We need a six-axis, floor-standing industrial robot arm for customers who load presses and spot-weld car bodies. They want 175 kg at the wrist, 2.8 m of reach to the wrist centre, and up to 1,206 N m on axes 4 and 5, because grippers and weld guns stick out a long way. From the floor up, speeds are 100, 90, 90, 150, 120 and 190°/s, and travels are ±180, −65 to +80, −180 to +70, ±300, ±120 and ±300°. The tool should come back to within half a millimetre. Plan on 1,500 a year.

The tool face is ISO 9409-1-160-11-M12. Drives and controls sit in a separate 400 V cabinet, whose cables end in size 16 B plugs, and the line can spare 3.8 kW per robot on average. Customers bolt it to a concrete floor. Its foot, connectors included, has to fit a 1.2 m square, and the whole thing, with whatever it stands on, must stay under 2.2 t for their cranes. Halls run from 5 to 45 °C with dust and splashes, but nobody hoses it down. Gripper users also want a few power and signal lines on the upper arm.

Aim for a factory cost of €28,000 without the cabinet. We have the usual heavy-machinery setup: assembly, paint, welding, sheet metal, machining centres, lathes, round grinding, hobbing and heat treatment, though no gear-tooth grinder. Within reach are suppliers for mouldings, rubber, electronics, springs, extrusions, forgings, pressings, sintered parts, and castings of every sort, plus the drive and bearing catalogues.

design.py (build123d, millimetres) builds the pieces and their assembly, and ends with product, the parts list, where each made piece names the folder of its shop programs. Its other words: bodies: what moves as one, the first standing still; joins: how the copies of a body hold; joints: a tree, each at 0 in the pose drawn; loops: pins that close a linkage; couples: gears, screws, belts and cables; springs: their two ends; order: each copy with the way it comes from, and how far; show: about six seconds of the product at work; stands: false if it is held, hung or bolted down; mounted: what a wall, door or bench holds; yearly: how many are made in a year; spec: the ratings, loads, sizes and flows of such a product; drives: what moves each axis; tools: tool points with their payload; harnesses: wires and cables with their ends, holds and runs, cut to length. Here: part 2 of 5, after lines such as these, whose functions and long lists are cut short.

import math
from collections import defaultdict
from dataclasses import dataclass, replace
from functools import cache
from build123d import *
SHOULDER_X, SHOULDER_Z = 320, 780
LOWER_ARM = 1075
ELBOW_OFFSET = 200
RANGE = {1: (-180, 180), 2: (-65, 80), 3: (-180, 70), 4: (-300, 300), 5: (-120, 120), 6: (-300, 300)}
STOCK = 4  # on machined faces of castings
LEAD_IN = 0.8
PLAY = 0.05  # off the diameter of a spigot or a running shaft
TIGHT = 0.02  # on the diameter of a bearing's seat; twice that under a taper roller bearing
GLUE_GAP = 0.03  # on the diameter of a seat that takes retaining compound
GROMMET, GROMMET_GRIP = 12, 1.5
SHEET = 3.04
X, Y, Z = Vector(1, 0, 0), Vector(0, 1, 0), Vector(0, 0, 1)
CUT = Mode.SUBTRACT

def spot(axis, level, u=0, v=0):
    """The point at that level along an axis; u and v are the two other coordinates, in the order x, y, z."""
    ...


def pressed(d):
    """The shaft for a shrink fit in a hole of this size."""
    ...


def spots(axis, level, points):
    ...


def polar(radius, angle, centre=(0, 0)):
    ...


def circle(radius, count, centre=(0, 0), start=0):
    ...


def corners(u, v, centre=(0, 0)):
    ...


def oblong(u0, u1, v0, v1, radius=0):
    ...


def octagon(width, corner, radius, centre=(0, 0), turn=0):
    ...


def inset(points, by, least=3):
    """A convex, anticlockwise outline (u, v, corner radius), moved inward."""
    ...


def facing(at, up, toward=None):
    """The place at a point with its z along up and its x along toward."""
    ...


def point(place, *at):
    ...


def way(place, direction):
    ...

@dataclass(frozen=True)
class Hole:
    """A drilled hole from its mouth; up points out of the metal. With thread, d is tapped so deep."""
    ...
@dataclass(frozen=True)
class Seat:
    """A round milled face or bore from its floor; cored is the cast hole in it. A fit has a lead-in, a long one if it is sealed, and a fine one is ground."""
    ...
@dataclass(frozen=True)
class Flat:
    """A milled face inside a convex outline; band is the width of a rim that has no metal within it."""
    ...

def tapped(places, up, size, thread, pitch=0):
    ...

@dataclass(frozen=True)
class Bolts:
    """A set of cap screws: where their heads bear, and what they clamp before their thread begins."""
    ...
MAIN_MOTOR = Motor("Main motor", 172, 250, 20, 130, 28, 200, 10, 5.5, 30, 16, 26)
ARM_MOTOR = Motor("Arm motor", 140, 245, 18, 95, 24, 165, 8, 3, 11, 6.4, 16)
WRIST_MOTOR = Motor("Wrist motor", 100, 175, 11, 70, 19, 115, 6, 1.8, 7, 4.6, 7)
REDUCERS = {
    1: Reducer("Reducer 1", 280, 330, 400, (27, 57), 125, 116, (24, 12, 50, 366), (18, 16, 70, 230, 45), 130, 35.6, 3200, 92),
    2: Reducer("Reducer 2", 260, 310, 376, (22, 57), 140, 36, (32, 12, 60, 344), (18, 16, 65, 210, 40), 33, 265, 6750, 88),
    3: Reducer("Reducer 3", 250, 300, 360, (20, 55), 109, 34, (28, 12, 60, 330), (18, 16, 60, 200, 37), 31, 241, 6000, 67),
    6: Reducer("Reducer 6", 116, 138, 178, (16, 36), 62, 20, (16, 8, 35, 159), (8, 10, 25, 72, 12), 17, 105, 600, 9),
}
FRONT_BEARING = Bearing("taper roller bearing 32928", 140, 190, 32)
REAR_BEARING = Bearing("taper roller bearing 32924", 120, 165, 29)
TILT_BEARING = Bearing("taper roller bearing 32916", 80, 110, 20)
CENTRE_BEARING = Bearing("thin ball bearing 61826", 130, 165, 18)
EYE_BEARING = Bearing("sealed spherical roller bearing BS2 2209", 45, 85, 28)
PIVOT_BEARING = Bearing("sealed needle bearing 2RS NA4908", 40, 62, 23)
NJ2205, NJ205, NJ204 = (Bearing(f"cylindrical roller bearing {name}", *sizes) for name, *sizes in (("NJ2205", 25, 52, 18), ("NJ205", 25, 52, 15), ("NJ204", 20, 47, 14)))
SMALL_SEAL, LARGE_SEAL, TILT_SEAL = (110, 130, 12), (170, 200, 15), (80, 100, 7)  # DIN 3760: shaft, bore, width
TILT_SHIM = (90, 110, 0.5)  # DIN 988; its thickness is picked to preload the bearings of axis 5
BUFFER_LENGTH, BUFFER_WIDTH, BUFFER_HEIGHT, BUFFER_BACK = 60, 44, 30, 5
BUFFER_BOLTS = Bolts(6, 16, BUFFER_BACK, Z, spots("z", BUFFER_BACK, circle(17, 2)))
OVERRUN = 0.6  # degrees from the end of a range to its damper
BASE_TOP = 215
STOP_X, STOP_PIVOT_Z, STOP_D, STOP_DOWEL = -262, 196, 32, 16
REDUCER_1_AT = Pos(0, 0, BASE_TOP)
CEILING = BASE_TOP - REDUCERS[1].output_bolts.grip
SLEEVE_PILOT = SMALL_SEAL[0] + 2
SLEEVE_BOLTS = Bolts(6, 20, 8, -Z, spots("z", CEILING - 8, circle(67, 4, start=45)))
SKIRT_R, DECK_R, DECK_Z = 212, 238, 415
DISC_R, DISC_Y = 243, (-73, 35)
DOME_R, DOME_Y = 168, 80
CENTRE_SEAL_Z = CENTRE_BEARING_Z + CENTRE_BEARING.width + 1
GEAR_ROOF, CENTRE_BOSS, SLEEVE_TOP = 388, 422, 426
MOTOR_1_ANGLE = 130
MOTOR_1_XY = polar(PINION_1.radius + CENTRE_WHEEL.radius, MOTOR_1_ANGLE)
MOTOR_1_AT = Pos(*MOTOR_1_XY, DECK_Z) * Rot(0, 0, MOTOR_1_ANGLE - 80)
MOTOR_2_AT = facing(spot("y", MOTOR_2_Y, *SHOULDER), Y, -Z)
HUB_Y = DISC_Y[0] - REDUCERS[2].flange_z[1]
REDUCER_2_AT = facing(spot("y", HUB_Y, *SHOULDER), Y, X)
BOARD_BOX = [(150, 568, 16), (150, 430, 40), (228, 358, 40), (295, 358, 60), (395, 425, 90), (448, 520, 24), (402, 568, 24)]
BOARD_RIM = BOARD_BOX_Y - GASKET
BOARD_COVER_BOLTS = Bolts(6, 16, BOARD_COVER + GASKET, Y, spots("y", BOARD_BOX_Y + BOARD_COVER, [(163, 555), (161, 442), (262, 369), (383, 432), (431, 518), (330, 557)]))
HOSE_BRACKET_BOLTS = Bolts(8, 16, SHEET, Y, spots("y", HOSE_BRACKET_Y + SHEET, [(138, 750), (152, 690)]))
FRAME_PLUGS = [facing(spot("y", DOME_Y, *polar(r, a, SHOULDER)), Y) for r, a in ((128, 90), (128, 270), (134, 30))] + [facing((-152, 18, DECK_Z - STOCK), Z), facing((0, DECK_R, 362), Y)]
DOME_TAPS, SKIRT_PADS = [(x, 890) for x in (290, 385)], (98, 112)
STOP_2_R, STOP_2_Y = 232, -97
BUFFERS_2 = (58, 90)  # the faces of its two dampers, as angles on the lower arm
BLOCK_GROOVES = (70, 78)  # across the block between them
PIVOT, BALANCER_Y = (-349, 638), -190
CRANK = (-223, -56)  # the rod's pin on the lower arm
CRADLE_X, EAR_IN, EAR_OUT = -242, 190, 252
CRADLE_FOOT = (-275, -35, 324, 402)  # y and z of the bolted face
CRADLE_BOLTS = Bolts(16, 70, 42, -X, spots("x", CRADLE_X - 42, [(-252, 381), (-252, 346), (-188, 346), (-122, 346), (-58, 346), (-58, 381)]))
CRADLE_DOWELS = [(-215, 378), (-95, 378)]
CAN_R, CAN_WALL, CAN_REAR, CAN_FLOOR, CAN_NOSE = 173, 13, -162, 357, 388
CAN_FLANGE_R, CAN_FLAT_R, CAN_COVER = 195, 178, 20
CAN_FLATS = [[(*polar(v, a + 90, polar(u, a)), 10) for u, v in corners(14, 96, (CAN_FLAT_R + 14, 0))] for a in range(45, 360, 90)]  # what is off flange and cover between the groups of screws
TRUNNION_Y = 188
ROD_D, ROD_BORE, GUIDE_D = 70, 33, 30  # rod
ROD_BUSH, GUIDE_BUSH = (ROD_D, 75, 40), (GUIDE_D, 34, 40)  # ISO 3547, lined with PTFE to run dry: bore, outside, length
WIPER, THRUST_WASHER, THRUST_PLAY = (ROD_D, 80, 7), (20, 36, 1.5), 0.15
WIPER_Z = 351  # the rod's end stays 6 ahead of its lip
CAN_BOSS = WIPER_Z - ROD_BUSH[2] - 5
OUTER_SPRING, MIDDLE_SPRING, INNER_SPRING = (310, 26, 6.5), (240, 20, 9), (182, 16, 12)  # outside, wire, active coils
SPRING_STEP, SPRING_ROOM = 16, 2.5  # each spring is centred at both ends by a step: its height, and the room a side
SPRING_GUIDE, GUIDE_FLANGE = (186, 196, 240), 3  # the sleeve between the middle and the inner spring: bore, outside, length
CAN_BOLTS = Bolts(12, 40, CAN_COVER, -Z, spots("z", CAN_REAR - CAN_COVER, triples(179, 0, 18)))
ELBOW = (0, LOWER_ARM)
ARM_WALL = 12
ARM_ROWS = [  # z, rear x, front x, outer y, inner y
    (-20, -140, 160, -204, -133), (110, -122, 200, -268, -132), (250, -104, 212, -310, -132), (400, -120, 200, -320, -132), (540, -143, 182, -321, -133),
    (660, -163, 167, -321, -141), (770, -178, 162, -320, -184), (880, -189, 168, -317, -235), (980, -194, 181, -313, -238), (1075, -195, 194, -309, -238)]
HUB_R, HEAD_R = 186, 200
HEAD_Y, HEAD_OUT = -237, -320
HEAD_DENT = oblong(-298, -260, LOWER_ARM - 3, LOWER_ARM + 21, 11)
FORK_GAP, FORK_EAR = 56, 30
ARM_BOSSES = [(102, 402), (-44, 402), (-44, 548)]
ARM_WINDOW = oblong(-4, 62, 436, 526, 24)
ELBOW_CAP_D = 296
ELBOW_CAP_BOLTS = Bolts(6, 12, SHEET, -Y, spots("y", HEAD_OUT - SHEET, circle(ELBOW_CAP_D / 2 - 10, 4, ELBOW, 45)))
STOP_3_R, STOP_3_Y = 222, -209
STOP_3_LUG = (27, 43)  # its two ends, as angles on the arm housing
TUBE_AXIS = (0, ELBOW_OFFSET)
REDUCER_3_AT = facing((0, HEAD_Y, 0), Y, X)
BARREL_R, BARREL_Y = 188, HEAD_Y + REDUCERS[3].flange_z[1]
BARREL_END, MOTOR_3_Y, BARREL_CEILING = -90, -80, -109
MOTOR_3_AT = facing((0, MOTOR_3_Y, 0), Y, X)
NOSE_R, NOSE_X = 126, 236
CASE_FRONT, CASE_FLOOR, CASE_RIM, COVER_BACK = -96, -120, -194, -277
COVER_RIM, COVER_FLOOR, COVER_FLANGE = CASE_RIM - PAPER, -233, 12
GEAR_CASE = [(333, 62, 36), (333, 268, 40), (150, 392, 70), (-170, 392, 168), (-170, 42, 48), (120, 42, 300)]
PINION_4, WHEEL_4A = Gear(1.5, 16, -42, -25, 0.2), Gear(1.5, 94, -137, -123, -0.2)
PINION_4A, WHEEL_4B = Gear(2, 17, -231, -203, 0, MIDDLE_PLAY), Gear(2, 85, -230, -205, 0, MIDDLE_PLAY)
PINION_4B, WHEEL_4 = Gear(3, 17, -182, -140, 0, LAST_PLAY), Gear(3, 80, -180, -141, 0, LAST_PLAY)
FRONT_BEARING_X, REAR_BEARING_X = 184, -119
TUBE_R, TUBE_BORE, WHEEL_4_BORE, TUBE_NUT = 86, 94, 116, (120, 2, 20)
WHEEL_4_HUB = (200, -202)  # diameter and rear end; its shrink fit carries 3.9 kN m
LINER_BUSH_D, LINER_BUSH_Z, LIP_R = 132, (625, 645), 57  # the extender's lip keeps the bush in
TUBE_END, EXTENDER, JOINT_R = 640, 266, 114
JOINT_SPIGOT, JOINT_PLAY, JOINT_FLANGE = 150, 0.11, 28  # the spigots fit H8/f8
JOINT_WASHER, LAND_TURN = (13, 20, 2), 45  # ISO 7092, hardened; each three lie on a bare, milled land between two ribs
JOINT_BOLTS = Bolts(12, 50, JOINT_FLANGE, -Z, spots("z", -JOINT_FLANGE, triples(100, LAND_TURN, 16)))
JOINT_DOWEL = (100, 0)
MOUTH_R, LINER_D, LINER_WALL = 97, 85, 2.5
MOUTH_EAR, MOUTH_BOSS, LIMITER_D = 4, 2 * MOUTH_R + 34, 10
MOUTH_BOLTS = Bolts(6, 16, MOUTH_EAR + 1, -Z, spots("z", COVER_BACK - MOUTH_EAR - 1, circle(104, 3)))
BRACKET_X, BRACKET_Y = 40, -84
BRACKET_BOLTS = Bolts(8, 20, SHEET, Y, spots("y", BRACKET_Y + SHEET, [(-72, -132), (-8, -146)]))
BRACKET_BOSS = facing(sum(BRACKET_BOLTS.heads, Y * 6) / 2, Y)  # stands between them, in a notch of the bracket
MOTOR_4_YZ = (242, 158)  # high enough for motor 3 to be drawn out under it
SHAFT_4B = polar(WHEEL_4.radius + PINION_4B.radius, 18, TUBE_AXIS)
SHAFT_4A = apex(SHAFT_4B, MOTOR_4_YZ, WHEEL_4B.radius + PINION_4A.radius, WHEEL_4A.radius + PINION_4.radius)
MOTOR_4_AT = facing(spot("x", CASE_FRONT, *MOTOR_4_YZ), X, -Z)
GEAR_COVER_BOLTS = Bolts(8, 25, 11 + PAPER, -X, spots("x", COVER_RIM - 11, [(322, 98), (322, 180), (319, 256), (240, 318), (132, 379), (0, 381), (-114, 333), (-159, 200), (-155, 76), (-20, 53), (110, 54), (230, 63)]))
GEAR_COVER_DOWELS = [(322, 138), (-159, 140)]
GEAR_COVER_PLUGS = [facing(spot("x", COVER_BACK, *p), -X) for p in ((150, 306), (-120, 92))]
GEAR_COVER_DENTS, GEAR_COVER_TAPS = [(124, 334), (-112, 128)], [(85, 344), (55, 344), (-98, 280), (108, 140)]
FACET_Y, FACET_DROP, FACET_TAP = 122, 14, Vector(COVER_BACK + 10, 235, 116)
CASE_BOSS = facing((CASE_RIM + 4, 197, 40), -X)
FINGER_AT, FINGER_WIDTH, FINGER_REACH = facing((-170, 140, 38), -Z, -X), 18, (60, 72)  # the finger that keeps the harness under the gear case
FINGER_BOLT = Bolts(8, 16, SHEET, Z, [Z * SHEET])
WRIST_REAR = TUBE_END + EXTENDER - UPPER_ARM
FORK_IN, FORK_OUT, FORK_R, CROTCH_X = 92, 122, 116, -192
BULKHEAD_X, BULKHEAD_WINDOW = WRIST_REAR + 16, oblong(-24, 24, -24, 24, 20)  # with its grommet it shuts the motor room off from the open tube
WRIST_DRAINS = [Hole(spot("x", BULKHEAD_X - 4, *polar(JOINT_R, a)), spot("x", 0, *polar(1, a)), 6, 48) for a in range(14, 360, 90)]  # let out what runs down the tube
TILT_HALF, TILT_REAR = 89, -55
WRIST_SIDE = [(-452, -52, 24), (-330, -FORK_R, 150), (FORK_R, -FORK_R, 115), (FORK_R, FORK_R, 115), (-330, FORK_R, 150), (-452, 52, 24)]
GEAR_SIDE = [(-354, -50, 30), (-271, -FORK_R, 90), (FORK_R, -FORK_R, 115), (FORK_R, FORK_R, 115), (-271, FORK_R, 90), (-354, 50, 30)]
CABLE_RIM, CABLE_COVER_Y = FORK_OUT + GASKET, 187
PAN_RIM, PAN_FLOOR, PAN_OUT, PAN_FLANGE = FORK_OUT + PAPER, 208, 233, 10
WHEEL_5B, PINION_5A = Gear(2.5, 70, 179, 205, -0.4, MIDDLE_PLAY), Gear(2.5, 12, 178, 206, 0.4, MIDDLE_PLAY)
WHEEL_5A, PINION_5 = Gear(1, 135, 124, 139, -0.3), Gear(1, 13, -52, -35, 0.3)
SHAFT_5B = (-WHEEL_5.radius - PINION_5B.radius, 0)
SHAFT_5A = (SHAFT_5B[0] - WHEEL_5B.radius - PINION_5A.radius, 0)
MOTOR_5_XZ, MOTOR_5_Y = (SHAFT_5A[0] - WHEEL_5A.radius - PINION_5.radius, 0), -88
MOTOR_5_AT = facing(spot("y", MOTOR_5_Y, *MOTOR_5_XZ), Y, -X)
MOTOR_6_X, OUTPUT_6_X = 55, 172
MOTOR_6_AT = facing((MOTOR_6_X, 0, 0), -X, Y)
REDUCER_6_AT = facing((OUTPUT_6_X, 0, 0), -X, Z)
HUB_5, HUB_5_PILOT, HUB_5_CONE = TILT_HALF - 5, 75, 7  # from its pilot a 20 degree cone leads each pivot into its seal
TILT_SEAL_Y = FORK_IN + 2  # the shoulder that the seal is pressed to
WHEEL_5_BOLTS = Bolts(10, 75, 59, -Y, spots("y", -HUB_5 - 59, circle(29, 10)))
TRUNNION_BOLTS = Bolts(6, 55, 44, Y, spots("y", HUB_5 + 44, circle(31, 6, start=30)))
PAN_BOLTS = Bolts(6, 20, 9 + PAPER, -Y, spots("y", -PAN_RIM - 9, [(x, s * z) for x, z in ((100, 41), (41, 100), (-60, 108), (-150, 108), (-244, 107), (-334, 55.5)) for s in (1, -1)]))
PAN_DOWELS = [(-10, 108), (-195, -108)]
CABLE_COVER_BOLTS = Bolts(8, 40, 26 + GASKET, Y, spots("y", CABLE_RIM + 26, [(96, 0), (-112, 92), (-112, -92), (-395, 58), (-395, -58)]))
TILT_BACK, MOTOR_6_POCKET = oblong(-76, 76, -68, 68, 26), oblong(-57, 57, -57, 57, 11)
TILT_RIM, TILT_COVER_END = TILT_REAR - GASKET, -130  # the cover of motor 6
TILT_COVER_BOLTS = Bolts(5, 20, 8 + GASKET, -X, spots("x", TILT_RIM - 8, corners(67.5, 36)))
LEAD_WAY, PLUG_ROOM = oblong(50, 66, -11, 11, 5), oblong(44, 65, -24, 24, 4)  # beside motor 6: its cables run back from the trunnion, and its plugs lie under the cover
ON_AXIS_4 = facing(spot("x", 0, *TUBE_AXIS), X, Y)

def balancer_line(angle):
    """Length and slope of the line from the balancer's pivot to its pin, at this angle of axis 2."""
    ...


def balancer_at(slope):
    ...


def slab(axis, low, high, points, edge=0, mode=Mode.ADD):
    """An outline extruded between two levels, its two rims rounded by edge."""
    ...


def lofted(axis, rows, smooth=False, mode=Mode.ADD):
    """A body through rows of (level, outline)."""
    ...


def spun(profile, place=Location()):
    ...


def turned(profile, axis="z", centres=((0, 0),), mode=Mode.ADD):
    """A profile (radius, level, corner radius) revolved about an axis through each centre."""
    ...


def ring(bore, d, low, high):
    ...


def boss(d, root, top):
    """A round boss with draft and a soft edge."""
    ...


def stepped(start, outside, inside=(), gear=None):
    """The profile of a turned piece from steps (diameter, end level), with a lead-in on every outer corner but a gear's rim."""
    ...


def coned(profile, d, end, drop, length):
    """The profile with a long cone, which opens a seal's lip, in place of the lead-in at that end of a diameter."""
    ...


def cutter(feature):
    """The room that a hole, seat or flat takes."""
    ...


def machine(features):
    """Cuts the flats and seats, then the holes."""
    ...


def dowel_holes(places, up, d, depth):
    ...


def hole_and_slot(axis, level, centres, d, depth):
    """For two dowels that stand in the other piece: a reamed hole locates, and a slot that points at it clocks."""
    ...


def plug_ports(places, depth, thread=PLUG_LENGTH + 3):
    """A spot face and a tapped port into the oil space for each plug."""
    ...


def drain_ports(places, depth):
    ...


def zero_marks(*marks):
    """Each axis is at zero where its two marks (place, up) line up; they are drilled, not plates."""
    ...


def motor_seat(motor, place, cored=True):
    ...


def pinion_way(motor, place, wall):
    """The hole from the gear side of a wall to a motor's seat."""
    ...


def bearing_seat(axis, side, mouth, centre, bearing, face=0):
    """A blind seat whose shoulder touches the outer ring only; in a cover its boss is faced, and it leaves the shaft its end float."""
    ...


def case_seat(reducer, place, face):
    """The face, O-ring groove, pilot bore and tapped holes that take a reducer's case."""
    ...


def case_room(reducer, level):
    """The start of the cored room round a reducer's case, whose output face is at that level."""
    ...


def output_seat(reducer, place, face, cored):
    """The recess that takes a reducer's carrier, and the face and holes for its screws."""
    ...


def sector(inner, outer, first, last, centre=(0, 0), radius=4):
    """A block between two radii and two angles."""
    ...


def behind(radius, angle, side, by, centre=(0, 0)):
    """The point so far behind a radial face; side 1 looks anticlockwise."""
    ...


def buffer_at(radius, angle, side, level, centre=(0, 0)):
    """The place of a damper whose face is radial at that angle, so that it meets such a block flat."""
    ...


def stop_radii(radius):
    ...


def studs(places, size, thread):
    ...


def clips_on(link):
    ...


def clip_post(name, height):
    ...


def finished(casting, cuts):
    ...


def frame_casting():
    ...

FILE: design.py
FRAME_CUTS = [
    *case_seat(REDUCERS[1], REDUCER_1_AT, 2 * SKIRT_R + 6),
    Flat("z", 1, DECK_Z, octagon(MAIN_MOTOR.width + 10, 14, 10, MOTOR_1_XY, MOTOR_1_ANGLE - 80)), *motor_seat(MAIN_MOTOR, MOTOR_1_AT),
    Seat(Z * (CENTRE_SEAL_Z - 1), -Z, CENTRE_BEARING.d + GLUE_GAP, CENTRE_SEAL_Z - 1 - GEAR_ROOF, 114, True, True), Seat(Z * CENTRE_SEAL_Z, -Z, CENTRE_BEARING.d - 10, 1, 114),
    Seat(Z * (CENTRE_SEAL_Z + SMALL_SEAL[2]), -Z, SMALL_SEAL[1], SMALL_SEAL[2], 114, True),
    *case_seat(REDUCERS[2], REDUCER_2_AT, 396),
    Seat(MOTOR_2_AT.position, Y, 240, cored=120), *motor_seat(MAIN_MOTOR, MOTOR_2_AT),
    Flat("y", 1, BOARD_RIM, inset(BOARD_BOX, -1), band=75), *BOARD_COVER_BOLTS.tapped(),
    Flat("x", -1, CRADLE_X, inset(oblong(*CRADLE_FOOT, 6), -4)), *CRADLE_BOLTS.tapped(), *dowel_holes(spots("x", CRADLE_X, CRADLE_DOWELS), -X, 12, 18),
    *plug_ports(FRAME_PLUGS, 42), *tapped(spots("y", DOME_Y - 2, DOME_TAPS), Y, 8, 12), *HOSE_BRACKET_BOLTS.tapped(), *studs(clips_on("frame"), 6, 12),
    *zero_marks(((0, SKIRT_R + 1, 282), Y), ((SHOULDER_X + DISC_R, -56, SHOULDER_Z), X))]


def make_frame():
    return finished(frame_casting(), FRAME_CUTS)


@cache
def cradle_casting():
    def both(side):
        return [(BALANCER_Y + y, *rest) for y, *rest in side] + [(BALANCER_Y - y, *rest) for y, *rest in side[::-1]]

    right, left, low, high = CRADLE_FOOT
    foot = [(right, high - 20, 30), (right, low, 8), (left, low, 8), (left, high + 20, 30)]
    half = [(EAR_OUT - 2, 500, 70), (EAR_OUT - 2, 720), (EAR_IN + 3, 720), (EAR_IN + 3, 540, 120), (90, 446, 120)]
    with BuildPart() as cradle:
        slab("y", BALANCER_Y - EAR_OUT + 3, BALANCER_Y + EAR_OUT - 3,
             [(CRADLE_X + 30, 290), (CRADLE_X + 30, 380, 14), (-256, 412, 30), (-258, 590, 120), (-312, 702, 56), (-420, 702, 62), (-396, 510, 200), (-388, 425, 40), (-262, 290)], edge=12)
        slab("x", -440, CRADLE_X + STOCK, foot + both(half), mode=Mode.INTERSECT)
        # room for the cylinder, with the arm fully forward
        add(spun([(0, -230), (CAN_FLANGE_R + 6, -230), (CAN_FLANGE_R + 6, CAN_REAR + 48), (CAN_R + 8, CAN_REAR + 80), (CAN_R + 8, 200), (0, 200)], balancer_at(balancer_line(RANGE[2][1])[1] + 1))
            & Solid.make_box(500, 2 * EAR_IN - 20, 400, Plane((-600, BALANCER_Y - EAR_IN + 10, 250))), mode=CUT)
        for side in (1, -1):
            turned(ring(0, 76, *sorted((BALANCER_Y + side * EAR_IN, BALANCER_Y + side * (EAR_IN + 10)))), "y", [PIVOT])
        slab("x", -368, -280, both([(EAR_IN + 26, 590, 14), (EAR_IN + 26, 520, 60), (95, 406, 60)]), edge=8, mode=CUT)
        turned([(0, -450), (17, -450), (14.5, CRADLE_X - CRADLE_BOLTS.grip - STOCK), (0, CRADLE_X - CRADLE_BOLTS.grip - STOCK)], "x", [(p.Y, p.Z) for p in CRADLE_BOLTS.heads], CUT)
    return cradle.part


PIVOT_PINS = [facing(spot("y", BALANCER_Y, *PIVOT), Y * side, Z) for side in (1, -1)]
PIVOT_HEAD, PIVOT_SHANK, PIVOT_SCREW, PIVOT_DIMPLE = 84, 50, 218, 4  # the needle bearing's inner ring, 48 across, passes the shank's bore
CRADLE_CUTS = [
    Flat("x", 1, CRADLE_X, oblong(BALANCER_Y - 190, BALANCER_Y + 190, 306, 440, 10)),
    *[Seat(point(p, 0, 0, level), way(p, Z), d, depth, fit=fit) for p in PIVOT_PINS for level, d, depth, fit in ((EAR_OUT - 10, PIVOT_HEAD + 2, 8, False), (EAR_IN - 1, PIVOT_SHANK, EAR_OUT - EAR_IN - 9, True))],
    *CRADLE_BOLTS.sunk(STOCK + 1, 3), *CRADLE_BOLTS.clear(), *hole_and_slot("x", CRADLE_X, CRADLE_DOWELS, 12, 18),
    *tapped([point(p, 64, 0, PIVOT_SCREW) for p in PIVOT_PINS], Z, 10, 44)]


def make_cradle():
    return finished(cradle_casting(), CRADLE_CUTS)


def spring_spigot(spring):
    outside, wire, _ = spring
    return outside - 2 * wire - 2 * SPRING_ROOM


@cache
def balancer_casting():
    with BuildPart() as can:
        turned([(0, CAN_REAR - STOCK), (CAN_FLANGE_R, CAN_REAR - STOCK), (CAN_FLANGE_R, CAN_REAR + 36, 8), (CAN_R, CAN_REAR + 62, 20), (CAN_R, CAN_FLOOR + 5, 28), (126, CAN_NOSE - 1, 30), (62, CAN_NOSE - 1, 4), (58, CAN_NOSE + STOCK), (0, CAN_NOSE + STOCK)])
        for side in (1, -1):
            turned([(0, side * 140), (78, side * 140), (50, side * (TRUNNION_Y + STOCK)), (0, side * (TRUNNION_Y + STOCK))], "y")
        for outline in CAN_FLATS:
            slab("z", CAN_REAR - 9, CAN_REAR + 70, outline, mode=CUT)
        bore, cored, pocket = CAN_R - CAN_WALL, ROD_D / 2 - STOCK, CAN_FLOOR + SPRING_STEP
        outer, middle = (spring[0] / 2 + SPRING_ROOM for spring in (OUTER_SPRING, MIDDLE_SPRING))
        pilot, hub = SPRING_GUIDE[0] / 2 - 1, spring_spigot(INNER_SPRING) / 2
        seats = [(outer, CAN_FLOOR, 2), (middle + 1, CAN_FLOOR), (middle, pocket + GUIDE_FLANGE, 2), (pilot, pocket + GUIDE_FLANGE), (pilot - 0.5, pocket), (hub, pocket), (hub - 1, CAN_FLOOR - 4)]
        turned([(0, -200), (bore, -200), (bore, CAN_FLOOR - 40), (outer, CAN_FLOOR - 26), *seats, (53, CAN_FLOOR - 6, 6), (50, CAN_BOSS), (cored, CAN_BOSS), (cored, CAN_FLOOR), (cored + 10, CAN_FLOOR + 8), (cored + 10, 400), (0, 400)], mode=CUT)
    return can.part


CAN_PILOT = 328
ROD_SEATS = [Seat(Z * (WIPER_Z + WIPER[2]), Z, WIPER[1] + 10, CAN_NOSE - WIPER_Z - WIPER[2], fit=True), Seat(Z * WIPER_Z, Z, *WIPER[1:], fit=True),
             Seat(Z * (WIPER_Z - ROD_BUSH[2]), Z, *ROD_BUSH[1:], fit=True), Seat(Z * (CAN_BOSS - 1), Z, ROD_D + 2, 6)]
COVER_SEAT = Seat(Z * (CAN_REAR + 6), -Z, CAN_PILOT, 6, fit=True)
CAN_TURNED = [Seat(Z * CAN_NOSE, Z, 130), *ROD_SEATS, Seat(Z * CAN_REAR, -Z, 420), COVER_SEAT]
CAN_CUTS = [*[seat for side in (1, -1) for seat in bearing_seat("y", side, side * TRUNNION_Y, (0, 0), PIVOT_BEARING, 112)], *CAN_BOLTS.tapped()]


def make_balancer_housing():
    return finished(balancer_casting(), CAN_TURNED + CAN_CUTS)


# ================================================================ lower arm
BUFFERS_3 = (STOP_3_LUG[0] - OVERRUN - RANGE[3][1], STOP_3_LUG[1] + OVERRUN - RANGE[3][0])
BUFFERS = [*[buffer_at(STOP_2_R, angle, side, STOP_2_Y) for angle, side in zip(BUFFERS_2, (-1, 1))],
           *[buffer_at(STOP_3_R, angle, side, STOP_3_Y, ELBOW) for angle, side in zip(BUFFERS_3, (1, -1))]]
FORK_Y = (BALANCER_Y - FORK_GAP / 2 - FORK_EAR, BALANCER_Y + FORK_GAP / 2 + FORK_EAR)
PIN_SEAT, PIN_SHOULDER, FORK_LAND = FORK_Y[0] + 8, 56, BALANCER_Y + FORK_GAP / 2  # the land is faced through the outer ear
CRANK_PIN_AT = facing(spot("y", PIN_SEAT, *CRANK), -Y, X)
PIN_BOLTS = Bolts(8, 20, 10, Z, spots("z", 10, circle(37, 2, start=90)))
OUTER_BOSSES = [(-50, 480), (100, 480), (-70, 790), (90, 790)]


@cache
def lower_arm_casting():
    def across(x0, x1, y0, y1, wall=0):
        front = min(0.55 * (y1 - y0), 70) - wall
        return [(x0 + wall, y0 + wall, 24 - wall), (x1 - wall, y0 + wall, front), (x1 - wall, y1 - wall, 20 - wall), (x0 + wall, y1 - wall, 20 - wall)]

    with BuildPart() as arm:
        lofted("z", [(z, across(*box)) for z, *box in ARM_ROWS], smooth=True)
        lofted("z", [(z, oblong(x0 - 3, x0 + 8, y0 + 27, y0 + 37, 2)) for z, x0, _, y0, _ in ARM_ROWS], smooth=True)  # the bead along its back
        turned(ring(0, 2 * HUB_R + 50, HUB_Y + 1, HUB_Y + 40), "y", mode=CUT)
        turned(ring(0, 2 * HEAD_R + 20, HEAD_Y + 2, HEAD_Y + 30), "y", [(0, LOWER_ARM + 24)], CUT)
        turned([(0, HUB_Y + 5 + STOCK), (150, HUB_Y + 5 + STOCK), (156, HUB_Y + 2), (HUB_R, HUB_Y + 2, 6), (HUB_R, -158, 10), (164, -166, 6), (160, -212, 12), (0, -212)], "y")
        turned([(0, HEAD_Y + 5 + STOCK), (140, HEAD_Y + 5 + STOCK), (146, HEAD_Y + 3), (HEAD_R, HEAD_Y + 3, 10), (HEAD_R - 2, -306, 26), (154, HEAD_OUT + 3), (151, HEAD_OUT - STOCK), (0, HEAD_OUT - STOCK)], "y", [ELBOW])
        ear = [(-80, -126, 10), (CRANK[0] - 42, CRANK[1] - 68, 54), (CRANK[0] - 72, CRANK[1] + 30, 54), (-100, 110, 10)]
        slab("y", FORK_Y[0], FORK_Y[0] + FORK_EAR, ear, edge=5)
        slab("y", FORK_LAND + 3, FORK_Y[1] + 1, ear, edge=5)
        turned(boss(PIN_SHOULDER - 3, FORK_LAND + 5, FORK_LAND - STOCK), "y", [CRANK])
        slab("y", FORK_Y[0] + 3, -190, [(-84, -118, 8), (-84, 100, 8), (-150, 50, 40), (-160, -60, 60)], edge=5)
        (inner, outer), (first, last) = stop_radii(STOP_2_R), BUFFERS_2
        slab("y", -140, STOP_2_Y + BUFFER_WIDTH / 2, [(*behind(r, a, side, BUFFER_HEIGHT), 4) for r, a, side in ((inner, first, -1), (outer, first, -1), (outer, last, 1), (inner, last, 1))], edge=3)
        slab("y", -140, -121, [(*polar(r, a), c) for r, a, c in ((176, 55, 4), (268, 55, 10), (276, 75, 200), (268, 95, 10), (176, 95, 4))], edge=3)
        for angle in BLOCK_GROOVES:
            slab("y", STOP_2_Y + BUFFER_WIDTH / 2 - 4, DISC_Y[0], sector(inner - 12, outer + 12, angle - 0.8, angle + 0.8, radius=0), mode=CUT)
        inner, outer = stop_radii(STOP_3_R)
        for angle, side in zip(BUFFERS_3, (1, -1)):
            slab("y", -276, STOP_3_Y + BUFFER_WIDTH / 2, [(*behind(r, angle, side, BUFFER_HEIGHT + by, ELBOW), 4) for r, by in ((inner, 0), (outer, 0), (outer, 38), (inner, 38))], edge=3)
        turned(boss(30, -144, -122), "y", ARM_BOSSES)
        turned(boss(30, -310, -326), "y", OUTER_BOSSES)
        slab("x", -HEAD_R - 9, 7 - HEAD_R, HEAD_DENT, mode=CUT)
        lofted("z", [(z, across(*box, ARM_WALL)) for z, *box in [(100, -112, 192, -264, -150), *ARM_ROWS[2:8]]], smooth=True, mode=CUT)
        # wells for the two rings of screws, the harness's way in and out, and the hand hole
        seat_2, seat_3 = HUB_Y - REDUCERS[2].output_bolts.grip - STOCK, HEAD_Y - REDUCERS[3].output_bolts.grip - STOCK
        turned([(0, seat_2), (128, seat_2, -3), (138, -330), (0, -330)], "y", mode=CUT)
        turned([(0, seat_3), (122, seat_3, -3), (126, -330), (0, -330)], "y", [ELBOW], CUT)
        slab("y", -340, -230, oblong(-70, 125, 40, 270, 60), mode=CUT)
        slab("y", -262, -120, [(-145, 715, 45), (0, 715, 80), (135, 815, 30), (135, 864, 20), (-145, 864, 45)], mode=CUT)
        slab("y", -170, -110, ARM_WINDOW, mode=CUT)
        clip_post("arm", 62)
    return arm.part


LOWER_ARM_CUTS = [
    *output_seat(REDUCERS[2], facing((0, HUB_Y, 0), Y, X), 316, 0), *output_seat(REDUCERS[3], Pos(0, 0, LOWER_ARM) * REDUCER_3_AT, 296, 0),
    Seat(spot("y", HEAD_OUT, *ELBOW), -Y, ELBOW_CAP_D + 14, cored=246), *ELBOW_CAP_BOLTS.tapped(),
    Seat(spot("y", PIN_SEAT, *CRANK), -Y, PIVOT_HEAD + 10, 8), Seat(spot("y", FORK_LAND, *CRANK), -Y, PIN_SHOULDER, FORK_LAND - PIN_SEAT, fit=True, fine=True),
    Seat(spot("y", FORK_Y[1] + 1.5, *CRANK), -Y, EYE_BEARING.bore, FORK_Y[1] + 1.5 - FORK_LAND, fine=True), *PIN_BOLTS.moved(CRANK_PIN_AT).tapped(),
    *tapped(spots("y", -122, ARM_BOSSES), Y, 12, 27), *tapped(spots("y", -326, OUTER_BOSSES), -Y, 12, 23),
    *[hole for place in BUFFERS for hole in BUFFER_BOLTS.moved(place).tapped()], *studs(clips_on("lower arm"), 6, 12), *zero_marks(((HUB_R, -141, 0), X), ((-HEAD_R, -250, LOWER_ARM), -X))]


def make_lower_arm():
    return finished(lower_arm_casting(), LOWER_ARM_CUTS)


# ================================================================ arm housing
LOAD_PADS, LOAD_PAD_Z = corners(75, 55, (20, 0)), 330  # for 50 kg of extra load
MOTOR_3_PAD, MOTOR_4_PAD = octagon(MAIN_MOTOR.width + 2, 14, 8), octagon(ARM_MOTOR.width + 2, 10, 6, MOTOR_4_YZ)
LUG_X, LUG_HOLES = -168, [(168, 399), (204, 377)]


@cache
def arm_housing_casting():
    with BuildPart() as housing:
        slab("x", CASE_RIM - 30, CASE_FRONT - 2, inset(GEAR_CASE, 3), edge=14)
        slab("x", CASE_RIM - 30, CASE_RIM + 22, GEAR_CASE)
        slab("x", CASE_RIM - 40, CASE_RIM - STOCK, oblong(-200, 400, 0, 400), mode=CUT)
        slab("x", CASE_FLOOR, 170, oblong(-122, 116, 100, 318, 56), edge=20)
        turned([(0, 104), (NOSE_R - 22, 104), (NOSE_R + 2, 132, 20), (NOSE_R, NOSE_X + STOCK), (0, NOSE_X + STOCK)], "x", [TUBE_AXIS])
        turned([(0, BARREL_Y - STOCK), (BARREL_R - 4, BARREL_Y - STOCK), (BARREL_R, -130, 30), (BARREL_R - 14, BARREL_END, 12), (0, BARREL_END)], "y")
        slab("y", -152, -94, [(-150, 60, 20), (172, -50, 20), (205, 150, 60), (120, 265, 60), (-150, 265, 20)], edge=12)
        slab("y", -100, MOTOR_3_Y + STOCK, MOTOR_3_PAD)
        slab("x", CASE_FLOOR, CASE_FRONT + STOCK, MOTOR_4_PAD)
        slab("y", STOP_3_Y - 21, -126, sector(*stop_radii(STOP_3_R), *STOP_3_LUG), edge=3)
        slab("y", BARREL_Y + 2, -142, sector(168, 204, STOP_3_LUG[0] + 1, STOP_3_LUG[1] - 1))
        turned(boss(26, -100, BRACKET_Y + STOCK), "y", [(p.X, p.Z) for p in BRACKET_BOLTS.heads])
        turned(boss(40, 295, LOAD_PAD_Z), centres=LOAD_PADS)
        slab("x", LUG_X, LUG_X + 40, [(232, 315, 4), (244, 372, 8), (160, 420, 8), (110, 372, 4)], edge=3)
        for name in ("elbow", "case", "nose"):
            clip_post(name, 12)
        add([spun(boss(24, -22, 0), place) for place in (FINGER_AT, CASE_BOSS, BRACKET_BOSS)])
        # oil spaces of axes 3 and 4
        lofted("x", [(x, inset(GEAR_CASE, by)) for x, by in ((CASE_RIM - 30, 22), (CASE_FLOOR - 4, 22), (CASE_FLOOR - 1, 25))], mode=CUT)
        turned([(0, BARREL_Y), (178, BARREL_Y), (178, -140), (163, -130), (163, -112), (150, -98), (0, -98)], "y")  # the wall between them
        turned([(0, -130), (76, -130), (76, -70), (82, -60), (82, 140), (87, 160), (87, FRONT_BEARING_X + STOCK), (91, FRONT_BEARING_X + STOCK), (91, 250), (0, 250)], "x", [TUBE_AXIS], CUT)
        lofted("x", [(x, inset(oblong(-100, 96, 122, 298, 44), by)) for x, by in ((-72, 10), (-62, 0), (130, 0), (140, 10))], mode=CUT)
        slab("y", -134, -92, [(-66, 166, 10), (56, 166, 20), (120, 126, 10), (152, 126, 10), (152, 190, 10), (112, 245, 20), (-66, 245, 10)], mode=CUT)
        turned([*case_room(REDUCERS[3], HEAD_Y), (126, -121), (121, BARREL_CEILING, 4), (MAIN_MOTOR.spigot / 2 - STOCK, BARREL_CEILING), (MAIN_MOTOR.spigot / 2 - STOCK, -70), (0, -70)], "y", mode=CUT)
    return housing.part


ELBOW_DRAINS = [facing((x, BARREL_END, -20), Y) for x in (-110, 110)]
MOTOR_3_FLAT = Flat("y", 1, MOTOR_3_Y, oblong(-89, 89, -89, 89, 26))
ARM_HOUSING_CUTS = [
    *case_seat(REDUCERS[3], REDUCER_3_AT, 2 * BARREL_R - 4),
    MOTOR_3_FLAT, *motor_seat(MAIN_MOTOR, MOTOR_3_AT),
    *[Seat(at - Y * SHEET, Y, 32) for at in BRACKET_BOLTS.heads], *BRACKET_BOLTS.tapped(),
    Flat("x", -1, CASE_RIM, inset(GEAR_CASE, -3), band=30),
    Seat(spot("x", REAR_BEARING_X + REAR_BEARING.width, *TUBE_AXIS), -X, REAR_BEARING.seat, REAR_BEARING.width + 2, 152, True, True),
    *bearing_seat("x", -1, CASE_FLOOR - 1, SHAFT_4B, NJ205), *bearing_seat("x", -1, CASE_FLOOR - 1, SHAFT_4A, NJ204),
    Seat(spot("x", NOSE_X, *TUBE_AXIS), X, 2 * NOSE_R + 6, cored=182), Seat(spot("x", NOSE_X - LARGE_SEAL[2], *TUBE_AXIS), X, LARGE_SEAL[1], LARGE_SEAL[2], 182, True),
    Seat(spot("x", FRONT_BEARING_X, *TUBE_AXIS), X, FRONT_BEARING.seat, NOSE_X - LARGE_SEAL[2] - FRONT_BEARING_X, 174, True, True),
    Flat("x", 1, CASE_FRONT, octagon(ARM_MOTOR.width + 8, 10, 10, MOTOR_4_YZ)), *motor_seat(ARM_MOTOR, MOTOR_4_AT, False), pinion_way(ARM_MOTOR, MOTOR_4_AT, CASE_FRONT - CASE_FLOOR + 1),
    *GEAR_COVER_BOLTS.tapped(), *dowel_holes(spots("x", CASE_RIM, GEAR_COVER_DOWELS), -X, 8, 12),
    *tapped(spots("x", LUG_X, LUG_HOLES), -X, 8, 16), *FINGER_BOLT.moved(FINGER_AT).tapped(), *studs([CASE_BOSS, BRACKET_BOSS], 10, 12),
    *tapped(spots("z", LOAD_PAD_Z, LOAD_PADS), Z, 12, 18), *studs(clips_on("arm housing"), 6, 12),
    *drain_ports(ELBOW_DRAINS, 32), *zero_marks(((2 - BARREL_R, -170, 0), -X), ((NOSE_X - 8, 0, ELBOW_OFFSET + NOSE_R), Z))]


def make_arm_housing():
    return finished(arm_housing_casting(), ARM_HOUSING_CUTS)

@cache
def gear_cover_casting():
    crown = [(300, 108, 22), (300, 255, 26), (140, 368, 50), (-146, 368, 144), (-146, 66, 26), (110, 78, 280)]
    rows = [(COVER_RIM - 10, inset(GEAR_CASE, 20)), (COVER_RIM - 44, inset(GEAR_CASE, 22)), (COVER_BACK + 9, crown), (COVER_BACK + 2, inset(crown, 7))]
    facet = [(COVER_BACK + 2, FACET_Y), (COVER_BACK + 2 + FACET_DROP, 320), (COVER_BACK - 9, 320), (COVER_BACK - 9, FACET_Y)]
    with BuildPart() as room:
        lofted("x", [(COVER_RIM + 9, inset(GEAR_CASE, 27)), (COVER_RIM - 41, inset(GEAR_CASE, 30)), (COVER_BACK + 12, inset(crown, 8))])
        slab("z", 0, 400, [(x + 10, y) for x, y in facet], mode=CUT)
    with BuildPart() as cover:
        lofted("x", [(COVER_RIM + STOCK, GEAR_CASE), (COVER_RIM - COVER_FLANGE, inset(GEAR_CASE, 1))])
        lofted("x", rows)
        add(room.part, mode=CUT)
        for centre, d in ((SHAFT_4B, 78), (SHAFT_4A, 72)):
            turned(boss(d, COVER_BACK + 8, COVER_FLOOR + STOCK), "x", [centre])
        slab("z", 0, 400, facet, mode=CUT)
        for y, z in GEAR_COVER_DENTS:
            slab("x", COVER_BACK - 9, COVER_BACK + 5.5, oblong(y - 13, y + 13, z - 7, z + 7, 4), mode=CUT)
        turned(boss(18, COVER_BACK + 8, COVER_BACK + 21), "x", GEAR_COVER_TAPS)
        turned(boss(18, FACET_TAP.X + 6, FACET_TAP.X + 19), "x", [plan(FACET_TAP, "x")])
        turned(boss(MOUTH_BOSS, COVER_BACK + 6, COVER_BACK - 3), "x", [TUBE_AXIS])
        add([spun(boss(32, -9, STOCK - 1), place) for place in GEAR_COVER_PLUGS])
        turned([(0, COVER_BACK + 8), (120, COVER_BACK + 8), (116, COVER_BACK + 22, 3), (0, COVER_BACK + 22)], "x", [TUBE_AXIS])
        turned([(0, COVER_BACK - 9), (41, COVER_BACK - 9), (43, COVER_BACK + 30), (0, COVER_BACK + 30)], "x", [TUBE_AXIS], CUT)
    return cover.part


REAR_SEAL_X = COVER_BACK + 10
GEAR_COVER_CUTS = [
    Flat("x", 1, COVER_RIM, inset(GEAR_CASE, -3), band=36),
    *bearing_seat("x", 1, COVER_FLOOR, SHAFT_4B, NJ205, 84), *bearing_seat("x", 1, COVER_FLOOR, SHAFT_4A, NJ204, 78),
    Seat(spot("x", REAR_SEAL_X, *TUBE_AXIS), X, SMALL_SEAL[1], SMALL_SEAL[2], 82, True),
    Seat(spot("x", COVER_BACK + 4, *TUBE_AXIS), X, 116, 6, 82), Seat(spot("x", COVER_BACK + 5, *TUBE_AXIS), -X, LINER_D + 7, 5, 82, True),
    Seat(spot("x", COVER_BACK, *TUBE_AXIS), -X, 2 * MOUTH_R + 40, cored=82), *MOUTH_BOLTS.moved(ON_AXIS_4).tapped(), *plug_ports(GEAR_COVER_PLUGS, 28, 20),
    *tapped([*spots("x", COVER_BACK + 2, GEAR_COVER_TAPS), FACET_TAP], -X, 6, 10),
    *GEAR_COVER_BOLTS.sunk(1, 2), *GEAR_COVER_BOLTS.clear(), *hole_and_slot("x", COVER_RIM, GEAR_COVER_DOWELS, 8, 13)]


def make_gear_cover():
    return finished(gear_cover_casting(), GEAR_COVER_CUTS)


# ================================================================ tube shaft and extender, along their z
TUBE_REAR, TUBE_WAIST = COVER_BACK + 6, 150
TUBE_STEPS = [(SMALL_SEAL[0], WHEEL_4_HUB[1] - 1), (pressed(WHEEL_4_BORE), WHEEL_4.z1), (TUBE_NUT[0], REAR_BEARING_X + 4), (REAR_BEARING.journal, -84),
              (122, TUBE_WAIST), (124, FRONT_BEARING_X - 4), (FRONT_BEARING.journal, FRONT_BEARING_X + FRONT_BEARING.width), (154, 219), (LARGE_SEAL[0], NOSE_X + 3)]


def joint_ribs(start, end):
    """Four ribs that run up to a flange between its groups of screws."""
    for axis in "xy":
        slab(axis, -20, 20, [(-TUBE_R + 6, start), (TUBE_R - 6, start), (JOINT_R - 3, start + 0.6 * (end - start), 20), (JOINT_R - 3, end), (3 - JOINT_R, end), (3 - JOINT_R, start + 0.6 * (end - start), 20)], edge=5)


def front_flange(end):
    return [(TUBE_R, end - JOINT_FLANGE, 3), (JOINT_R, end - JOINT_FLANGE, 3), (JOINT_R, end + STOCK), (JOINT_SPIGOT / 2 + STOCK, end + STOCK), (JOINT_SPIGOT / 2 + STOCK, end + 5 + STOCK), (0, end + 5 + STOCK)]


def spigot_profile(end):
    r = (JOINT_SPIGOT - JOINT_PLAY) / 2
    return [(r - LEAD_IN, end + 5), (r, end + 5 - LEAD_IN), (r, end), (JOINT_R + 2, end)]


def joint_holes(end):
    return [*JOINT_BOLTS.moved(Pos(0, 0, end)).clear(), *dowel_holes([Vector(*JOINT_DOWEL, end)], Z, 12, 17)]


def joint_lands(end):
    """The four slots whose front walls are the seats of a flange's washers, on the piece as turned by LAND_TURN."""
    seat = end - JOINT_FLANGE + JOINT_WASHER[2]
    return [Flat(axis, side, side * (TUBE_R - 0.5), oblong(-46, 46, seat - 18, seat, 8), JOINT_R - TUBE_R + 1) for axis in "xy" for side in (1, -1)]


def mill_lands(end):
    add([cutter(land).rotate(Axis.Z, -LAND_TURN) for land in joint_lands(end)], mode=CUT)


@cache
def tube_casting():
    with BuildPart() as tube:
        turned([(0, TUBE_REAR - STOCK), (64, TUBE_REAR - STOCK), (64, 160), (74, 176), (74, 205), (89, 214), (89, NOSE_X - 1), (104, NOSE_X - 1), (104, 256, 6), (TUBE_R, 275, 20), *front_flange(TUBE_END)])
        joint_ribs(TUBE_END - 85, TUBE_END - 12)
        slab("x", -TUBE_R - 5, TUBE_R + 5, oblong(-37, 37, 290, 604, 24), edge=5)
        turned([(0, -300), (TUBE_BORE / 2, -300), (TUBE_BORE / 2, 200, 30), (68, 290, 30), (68, 590), (62, 610), (62, 700), (0, 700)], mode=CUT)
    return tube.part


TUBE_PROFILE = [p for p in coned(stepped(TUBE_REAR, TUBE_STEPS + [(230, 260)]), SMALL_SEAL[0], TUBE_REAR, 3, 8) if 0 < p[0] < 100] + [(106, NOSE_X + 3)]
TUBE_KEY = (20, 8, 56, WHEEL_4.z1 - 31)  # DIN 6885 A, low form: width, height, length, middle; it backs up the shrink fit
LINER_BUSH_SEAT = Seat(Z * LINER_BUSH_Z[0], Z, LINER_BUSH_D, LINER_BUSH_Z[1] - LINER_BUSH_Z[0], fit=True)
TUBE_CUTS = [*joint_holes(TUBE_END), *[h for s in (1, -1) for h in tapped(spots("x", s * (TUBE_R + 5), [(y, z) for y in (-18, 18) for z in (400, 510)]), X * s, 10, 12)], *zero_marks(((0, 104, NOSE_X + 11), Y))]


def key_seat(shaft, key):
    width, height, length, middle = key
    return Flat("x", 1, shaft / 2 - height / 2 - 0.5, oblong(-width / 2, width / 2, middle - length / 2, middle + length / 2, width / 2), height / 2 + 0.5)


def make_tube_shaft():
    with BuildPart() as tube:
        add(tube_casting())
        turned([(0, TUBE_REAR), *TUBE_PROFILE, (106, -300), (0, -300)], mode=CUT)
        turned([(0, TUBE_END + 5), *spigot_profile(TUBE_END), (JOINT_R + 2, 700), (0, 700)], mode=CUT)
        machine([key_seat(WHEEL_4_BORE, TUBE_KEY), LINER_BUSH_SEAT, *TUBE_CUTS])
        mill_lands(TUBE_END)
    return tube.part


@cache
def extender_casting():
    with BuildPart() as extender:
        turned([(0, -STOCK), (JOINT_R, -STOCK), (JOINT_R, 36, 6), (TUBE_R, 56, 16), *front_flange(EXTENDER)])
        joint_ribs(EXTENDER - 110, EXTENDER - 12)
        slab("x", -TUBE_R - 14, TUBE_R + 14, oblong(-26, 26, 20, EXTENDER - 16, 10), edge=6)
        turned([(0, -9), (JOINT_SPIGOT / 2 - STOCK, -9), (JOINT_SPIGOT / 2 - STOCK, 2), (LIP_R, 2), (LIP_R, 14), (70, 27), (70, EXTENDER - 50), (62, EXTENDER - 30), (62, 300), (0, 300)], mode=CUT)
    return extender.part


def joint_socket(place):
    """The face, recess, dowel hole and threads that take the flange behind."""
    up = -way(place, Z)
    return [Seat(place.position, up, 2 * JOINT_R + 10, cored=130), Seat(point(place, 0, 0, 6), up, JOINT_SPIGOT, 6, 130, True),
            *JOINT_BOLTS.moved(place).tapped(), *dowel_holes([point(place, *JOINT_DOWEL, 0)], up, 12, 17)]


EXTENDER_CUTS = joint_socket(Location()) + joint_holes(EXTENDER) + [h for s in (1, -1) for h in tapped(spots("x", s * (TUBE_R + 14), [(0, 80), (0, 160)]), X * s, 10, 15)]


def make_extender():
    with BuildPart() as extender:
        add(extender_casting())
        turned([(0, EXTENDER + 5), *spigot_profile(EXTENDER), (JOINT_R + 2, 300), (0, 300)], mode=CUT)
        machine(EXTENDER_CUTS)
        mill_lands(EXTENDER)
    return extender.part


# ================================================================ wrist
@cache
def wrist_housing_casting():
    def square(half_y, half_z, radius):
        return oblong(-half_y, half_y, -half_z, half_z, radius)

    with BuildPart() as wrist:
        turned([(0, WRIST_REAR - STOCK), (JOINT_R, WRIST_REAR - STOCK), (JOINT_R, WRIST_REAR + 40, 6), (0, WRIST_REAR + 40)], "x")
        lofted("x", [(WRIST_REAR + 30, square(108, 108, 104)), (-400, square(112, 110, 76)), (-320, square(114, 113, 44)), (CROTCH_X, square(114, 113, 30))], smooth=True)
        slab("y", FORK_IN, FORK_OUT + STOCK, WRIST_SIDE, edge=3)
        slab("y", -FORK_OUT - STOCK, -FORK_IN, GEAR_SIDE, edge=3)
        lofted("y", [(40, [(-450, -50, 22), (-330, -100, 20), (-330, 100, 20), (-450, 50, 22)]), (FORK_IN + 6, [(-450, -50, 22), (-330, -110, 20), (-330, 110, 20), (-450, 50, 22)])])
        lofted("x", [(WRIST_REAR - 9, square(68, 68, 66)), (WRIST_REAR + 40, square(70, 70, 66)), (-400, square(86, 92, 60)), (-345, square(90, 96, 30)), (CROTCH_X - 13, square(90, 97, 16))], mode=CUT)
        slab("y", -100, MOTOR_5_Y + STOCK, octagon(WRIST_MOTOR.width + 2, 8, 5, MOTOR_5_XZ))
        slab("y", 40, 140, [(-436, -30, 14), (-372, -40, 10), (-352, -78, 14), (CROTCH_X - 16, -78, 14), (CROTCH_X - 16, 78, 14), (-352, 78, 14), (-372, 40, 10), (-436, 36, 14)], mode=CUT)
        turned(ring(0, 160, BULKHEAD_X, BULKHEAD_X + GROMMET), "x")
        slab("x", BULKHEAD_X, BULKHEAD_X + GROMMET, BULKHEAD_WINDOW, mode=CUT)
        clip_post("wrist", 82)
    return wrist.part


WRIST_HOUSING_CUTS = [
    *joint_socket(facing((WRIST_REAR, 0, 0), X, Y)), *WRIST_DRAINS,
    Flat("y", 1, FORK_OUT, inset(WRIST_SIDE, -3)), Flat("y", -1, -FORK_OUT, inset(GEAR_SIDE, -3)),
    *[Seat(Y * (side * (FORK_OUT - depth)), Y * side, TILT_BEARING.seat, depth, fit=True, fine=True) for side, depth in ((1, TILT_BEARING.width + TILT_SHIM[2]), (-1, TILT_BEARING.width))],
    *[Seat(side * TILT_SEAL_Y, side, TILT_SEAL[1], FORK_OUT - TILT_BEARING.width - TILT_SEAL_Y, fit=True) for side in (Y, -Y)],
    *[Seat(side * (FORK_IN - 1), side, TILT_SEAL[1] - 8, TILT_SEAL_Y - FORK_IN + 1) for side in (Y, -Y)],
    *bearing_seat("y", -1, -FORK_OUT, SHAFT_5B, NJ2205), *bearing_seat("y", -1, -FORK_OUT, SHAFT_5A, NJ204),
    Flat("y", 1, MOTOR_5_Y, octagon(WRIST_MOTOR.width + 6, 7, 10, MOTOR_5_XZ)), *motor_seat(WRIST_MOTOR, MOTOR_5_AT, False), pinion_way(WRIST_MOTOR, MOTOR_5_AT, FORK_OUT + MOTOR_5_Y),
    *PAN_BOLTS.tapped(), *dowel_holes(spots("y", -FORK_OUT, PAN_DOWELS), -Y, 8, 12), *CABLE_COVER_BOLTS.tapped(), *studs(clips_on("wrist"), 6, 12), *zero_marks(((0, FORK_IN + 10, FORK_R), Z))]


def make_wrist_housing():
    return finished(wrist_housing_casting(), WRIST_HOUSING_CUTS)


@cache
def wrist_gear_cover_casting():
    with BuildPart() as cover:
        lofted("y", [(STOCK - PAN_RIM, GEAR_SIDE), (-PAN_RIM - PAN_FLANGE, inset(GEAR_SIDE, 1))])
        lofted("y", [(-PAN_RIM - 8, inset(GEAR_SIDE, 15)), (-PAN_FLOOR, inset(GEAR_SIDE, 17)), (4 - PAN_OUT, inset(GEAR_SIDE, 36))])
        turned(boss(140, 8 - PAN_OUT, -PAN_OUT - 2), "y")
        lofted("y", [(8 - PAN_OUT, oblong(SHAFT_5A[0] - 42, -40, -46, 46, 38)), (-PAN_OUT, oblong(SHAFT_5A[0] - 38, -44, -42, 42, 34))])
        lofted("y", [(9 - PAN_RIM, inset(GEAR_SIDE, 21)), (-PAN_FLOOR + 1, inset(GEAR_SIDE, 23)), (11 - PAN_OUT, inset(GEAR_SIDE, 38))], mode=CUT)
        for centre, d, bearing in ((SHAFT_5B, 76, NJ2205), (SHAFT_5A, 68, NJ204)):
            turned(boss(d, 8 - PAN_OUT, STOCK - PAN_FLOOR), "y", [centre])
            turned(boss(bearing.d - 2 * STOCK, 9 - PAN_FLOOR, 3 - PAN_FLOOR - bearing.width), "y", [centre], CUT)
    return cover.part


WRIST_PLUGS = [facing((0, -PAN_OUT, 0), -Y)]
WRIST_GEAR_COVER_CUTS = [
    Flat("y", 1, -PAN_RIM, inset(GEAR_SIDE, -3), band=30),
    *bearing_seat("y", 1, -PAN_FLOOR, SHAFT_5B, NJ2205, 82), *bearing_seat("y", 1, -PAN_FLOOR, SHAFT_5A, NJ204, 74), *plug_ports(WRIST_PLUGS, 20),
    *PAN_BOLTS.sunk(1, 2), *PAN_BOLTS.clear(), *hole_and_slot("y", -PAN_RIM, PAN_DOWELS, 8, 11)]


def make_wrist_gear_cover():
    return finished(wrist_gear_cover_casting(), WRIST_GEAR_COVER_CUTS)


@cache
def wrist_cable_cover_casting():
    waist = [(-425, -48, 24), (-322, -110, 140), (110, -110, 109), (110, 110, 109), (-322, 110, 140), (-425, 48, 24)]
    crown = [(-335, -30, 20), (-280, -64, 70), (72, -64, 63), (72, 64, 63), (-280, 64, 70), (-335, 30, 20)]
    screws = [plan(at, "y") for at in CABLE_COVER_BOLTS.heads]
    with BuildPart() as room:  # each screw's well keeps its wall up to the shell
        lofted("y", [(CABLE_RIM - 9, inset(WRIST_SIDE, 6)), (CABLE_RIM + 27, inset(waist, 6)), (CABLE_COVER_Y - 11, inset(crown, -11)), (CABLE_COVER_Y - 6, inset(crown, 2))])
        turned(boss(26, CABLE_COVER_Y, CABLE_RIM + 18), "y", screws, CUT)
    with BuildPart() as cover:
        lofted("y", [(CABLE_RIM - STOCK, WRIST_SIDE), (CABLE_RIM + 30, waist), (CABLE_COVER_Y - 6, inset(crown, -14)), (CABLE_COVER_Y, crown)])
        add(room.part, mode=CUT)
        turned(boss(24, CABLE_RIM + 33, CABLE_RIM - STOCK), "y", screws)
    return cover.part


WRIST_CABLE_COVER_CUTS = [Flat("y", -1, CABLE_RIM, inset(WRIST_SIDE, -3), band=46), *CABLE_COVER_BOLTS.sunk(30), *CABLE_COVER_BOLTS.clear()]


def make_wrist_cable_cover():
    return finished(wrist_cable_cover_casting(), WRIST_CABLE_COVER_CUTS)


@cache
def tilt_housing_casting():
    reducer = REDUCERS[6]
    front = OUTPUT_6_X - reducer.flange_z[1] + STOCK
    with BuildPart() as tilt:
        lofted("x", [(TILT_REAR - STOCK, TILT_BACK), (20, oblong(-85, 85, -78, 78, 40)), (90, oblong(-85, 85, -85, 85, 82))])
        turned([(0, 80), (TILT_HALF, 80, 5), (TILT_HALF, front), (0, front)], "x")
        turned(ring(0, 102, -TILT_HALF - STOCK, TILT_HALF + STOCK), "y")
        slab("x", TILT_REAR - 9, MOTOR_6_X - STOCK, MOTOR_6_POCKET, mode=CUT)
        turned([(0, 40), (31, 40), (31, 76), (58, 82, 4), (reducer.body / 2 - STOCK, 106), (reducer.body / 2 - STOCK, 150), (0, 150)], "x", mode=CUT)
        turned(ring(0, 46, 40, 100), "y", mode=CUT)
        lofted("x", [(TILT_REAR - 9, PLUG_ROOM), (TILT_REAR + 2, PLUG_ROOM), (-34, LEAD_WAY), (-16, oblong(50, 73, -10, 10, 5))], mode=CUT)
    return tilt.part


TILT_DRAIN = facing((98, 0, -TILT_HALF), -Z)
TILT_HOUSING_CUTS = [
    *case_seat(REDUCERS[6], REDUCER_6_AT, 2 * TILT_HALF + 6),
    Flat("x", -1, TILT_REAR, inset(TILT_BACK, -3), band=26), *TILT_COVER_BOLTS.tapped(),
    Flat("x", -1, MOTOR_6_X, oblong(-54, 54, -54, 54, 10)), *motor_seat(WRIST_MOTOR, MOTOR_6_AT),
    *[seat for side in (1, -1) for seat in (Seat(Y * (side * TILT_HALF), Y * side, 108), Seat(Y * (side * HUB_5), Y * side, HUB_5_PILOT, 5, fit=True, fine=True))],
    *WHEEL_5_BOLTS.tapped(), *TRUNNION_BOLTS.tapped(),
    *drain_ports([TILT_DRAIN], 32), *zero_marks(((0, 40, 75), Z), ((128, 0, TILT_HALF), Z))]


def make_tilt_housing():
    return finished(tilt_housing_casting(), TILT_HOUSING_CUTS)


@cache
def tilt_cover_casting():
    with BuildPart() as cover:
        lofted("x", [(TILT_RIM + STOCK, TILT_BACK), (TILT_RIM - 9, inset(TILT_BACK, 0.5))])
        lofted("x", [(x, inset(MOTOR_6_POCKET, by)) for x, by in ((TILT_RIM - 8, -4), (TILT_COVER_END + 4, -2), (TILT_COVER_END, 2))])
        lofted("x", [(x, inset(PLUG_ROOM, by)) for x, by in ((TILT_RIM - 8, -5), (TILT_COVER_END + 10, -4.5), (TILT_COVER_END + 7, -1.5))])
        lofted("x", [(x, inset(PLUG_ROOM, by)) for x, by in ((TILT_RIM + 9, 0), (TILT_COVER_END + 12, 0.5))], mode=CUT)
        lofted("x", [(x, inset(MOTOR_6_POCKET, by)) for x, by in ((TILT_RIM + 9, 1), (TILT_COVER_END + 7, 3.5), (TILT_COVER_END + 5, 5.5))], mode=CUT)
    return cover.part


TILT_COVER_CUTS = [Flat("x", 1, TILT_RIM, inset(TILT_BACK, -3), band=26), *TILT_COVER_BOLTS.sunk(1, 1.5), *TILT_COVER_BOLTS.clear()]


def make_tilt_cover():
    return finished(tilt_cover_casting(), TILT_COVER_CUTS)


# ================================================================ turned pieces, along their z
JOURNAL = 0.015  # m5 under a cylindrical roller bearing
BUSH_PLAY = 0.08  # off a rod in a wrapped bush, before it is chromed
EYE_PLAY = 0.1  # on each side of the rod eye's bearing
SPACER = (FORK_GAP - EYE_BEARING.width) / 2 - EYE_PLAY
PISTON_THREAD, EYE_THREAD = (60, 2), (36, 3)
GUIDE_REAR, GUIDE_TIP = CAN_REAR - CAN_COVER - 22, 105
TO_LEFT, TO_RIGHT = facing((0, 0, 0), Y, X), facing((0, 0, 0), -Y, X)
TILT_JOURNAL = [(HUB_5_PILOT - TIGHT, TILT_HALF), (TILT_BEARING.bore - TIGHT, FORK_OUT - TILT_BEARING.width - 1), (TILT_BEARING.journal, FORK_OUT)]
BORE_4A, BORE_4B, BORE_5A, BORE_5B = 22, 30, 22, 40  # shrink fits carry the torque, and keys back them up
KEY_4A, KEY_4B = (6, 6, 12, WHEEL_4A.z0 + 7), (8, 7, 22, WHEEL_4B.z1 - 13)  # DIN 6885 A: width, height, length, middle
KEY_5A, KEY_5B = (6, 6, 12, WHEEL_5A.z1 - 8), (12, 8, 22, WHEEL_5B.z0 + 14)


SLEEVE_FOOT, SLEEVE_BORE, SLEEVE_R = CEILING - SLEEVE_BOLTS.grip, 96, SMALL_SEAL[0] / 2
CABLE_SLEEVE_PROFILE = [  # a long cone opens the seal's lip, and both ends of the bore are flared for the harness
    *[(r, z) for r, z in stepped(SLEEVE_FOOT, [(150, CEILING), (SLEEVE_PILOT - PLAY, BASE_TOP - 5), (2 * SLEEVE_R, SLEEVE_TOP)]) if r and z < BASE_TOP],
    (SLEEVE_R, SLEEVE_TOP - 7), (SLEEVE_R - 2.5, SLEEVE_TOP), (SLEEVE_BORE / 2 + 3, SLEEVE_TOP), (SLEEVE_BORE / 2, SLEEVE_TOP - 8), (SLEEVE_BORE / 2, SLEEVE_FOOT + 12), (SLEEVE_BORE / 2 + 8, SLEEVE_FOOT)]
CABLE_SLEEVE_CUTS = SLEEVE_BOLTS.clear()


def make_cable_sleeve():
    """Is screwed to the base from below and keeps the harness out of the oil of axis 1."""
    with BuildPart() as sleeve:
        turned(CABLE_SLEEVE_PROFILE)
        machine(CABLE_SLEEVE_CUTS)
    return sleeve.part


STOP_PIN_PROFILE = stepped(-16, [(STOP_D, 118)])
STOP_PIN_CUTS = [Hole(X * STOP_D / 2, X, STOP_DOWEL + 0.5, STOP_D + 1)]
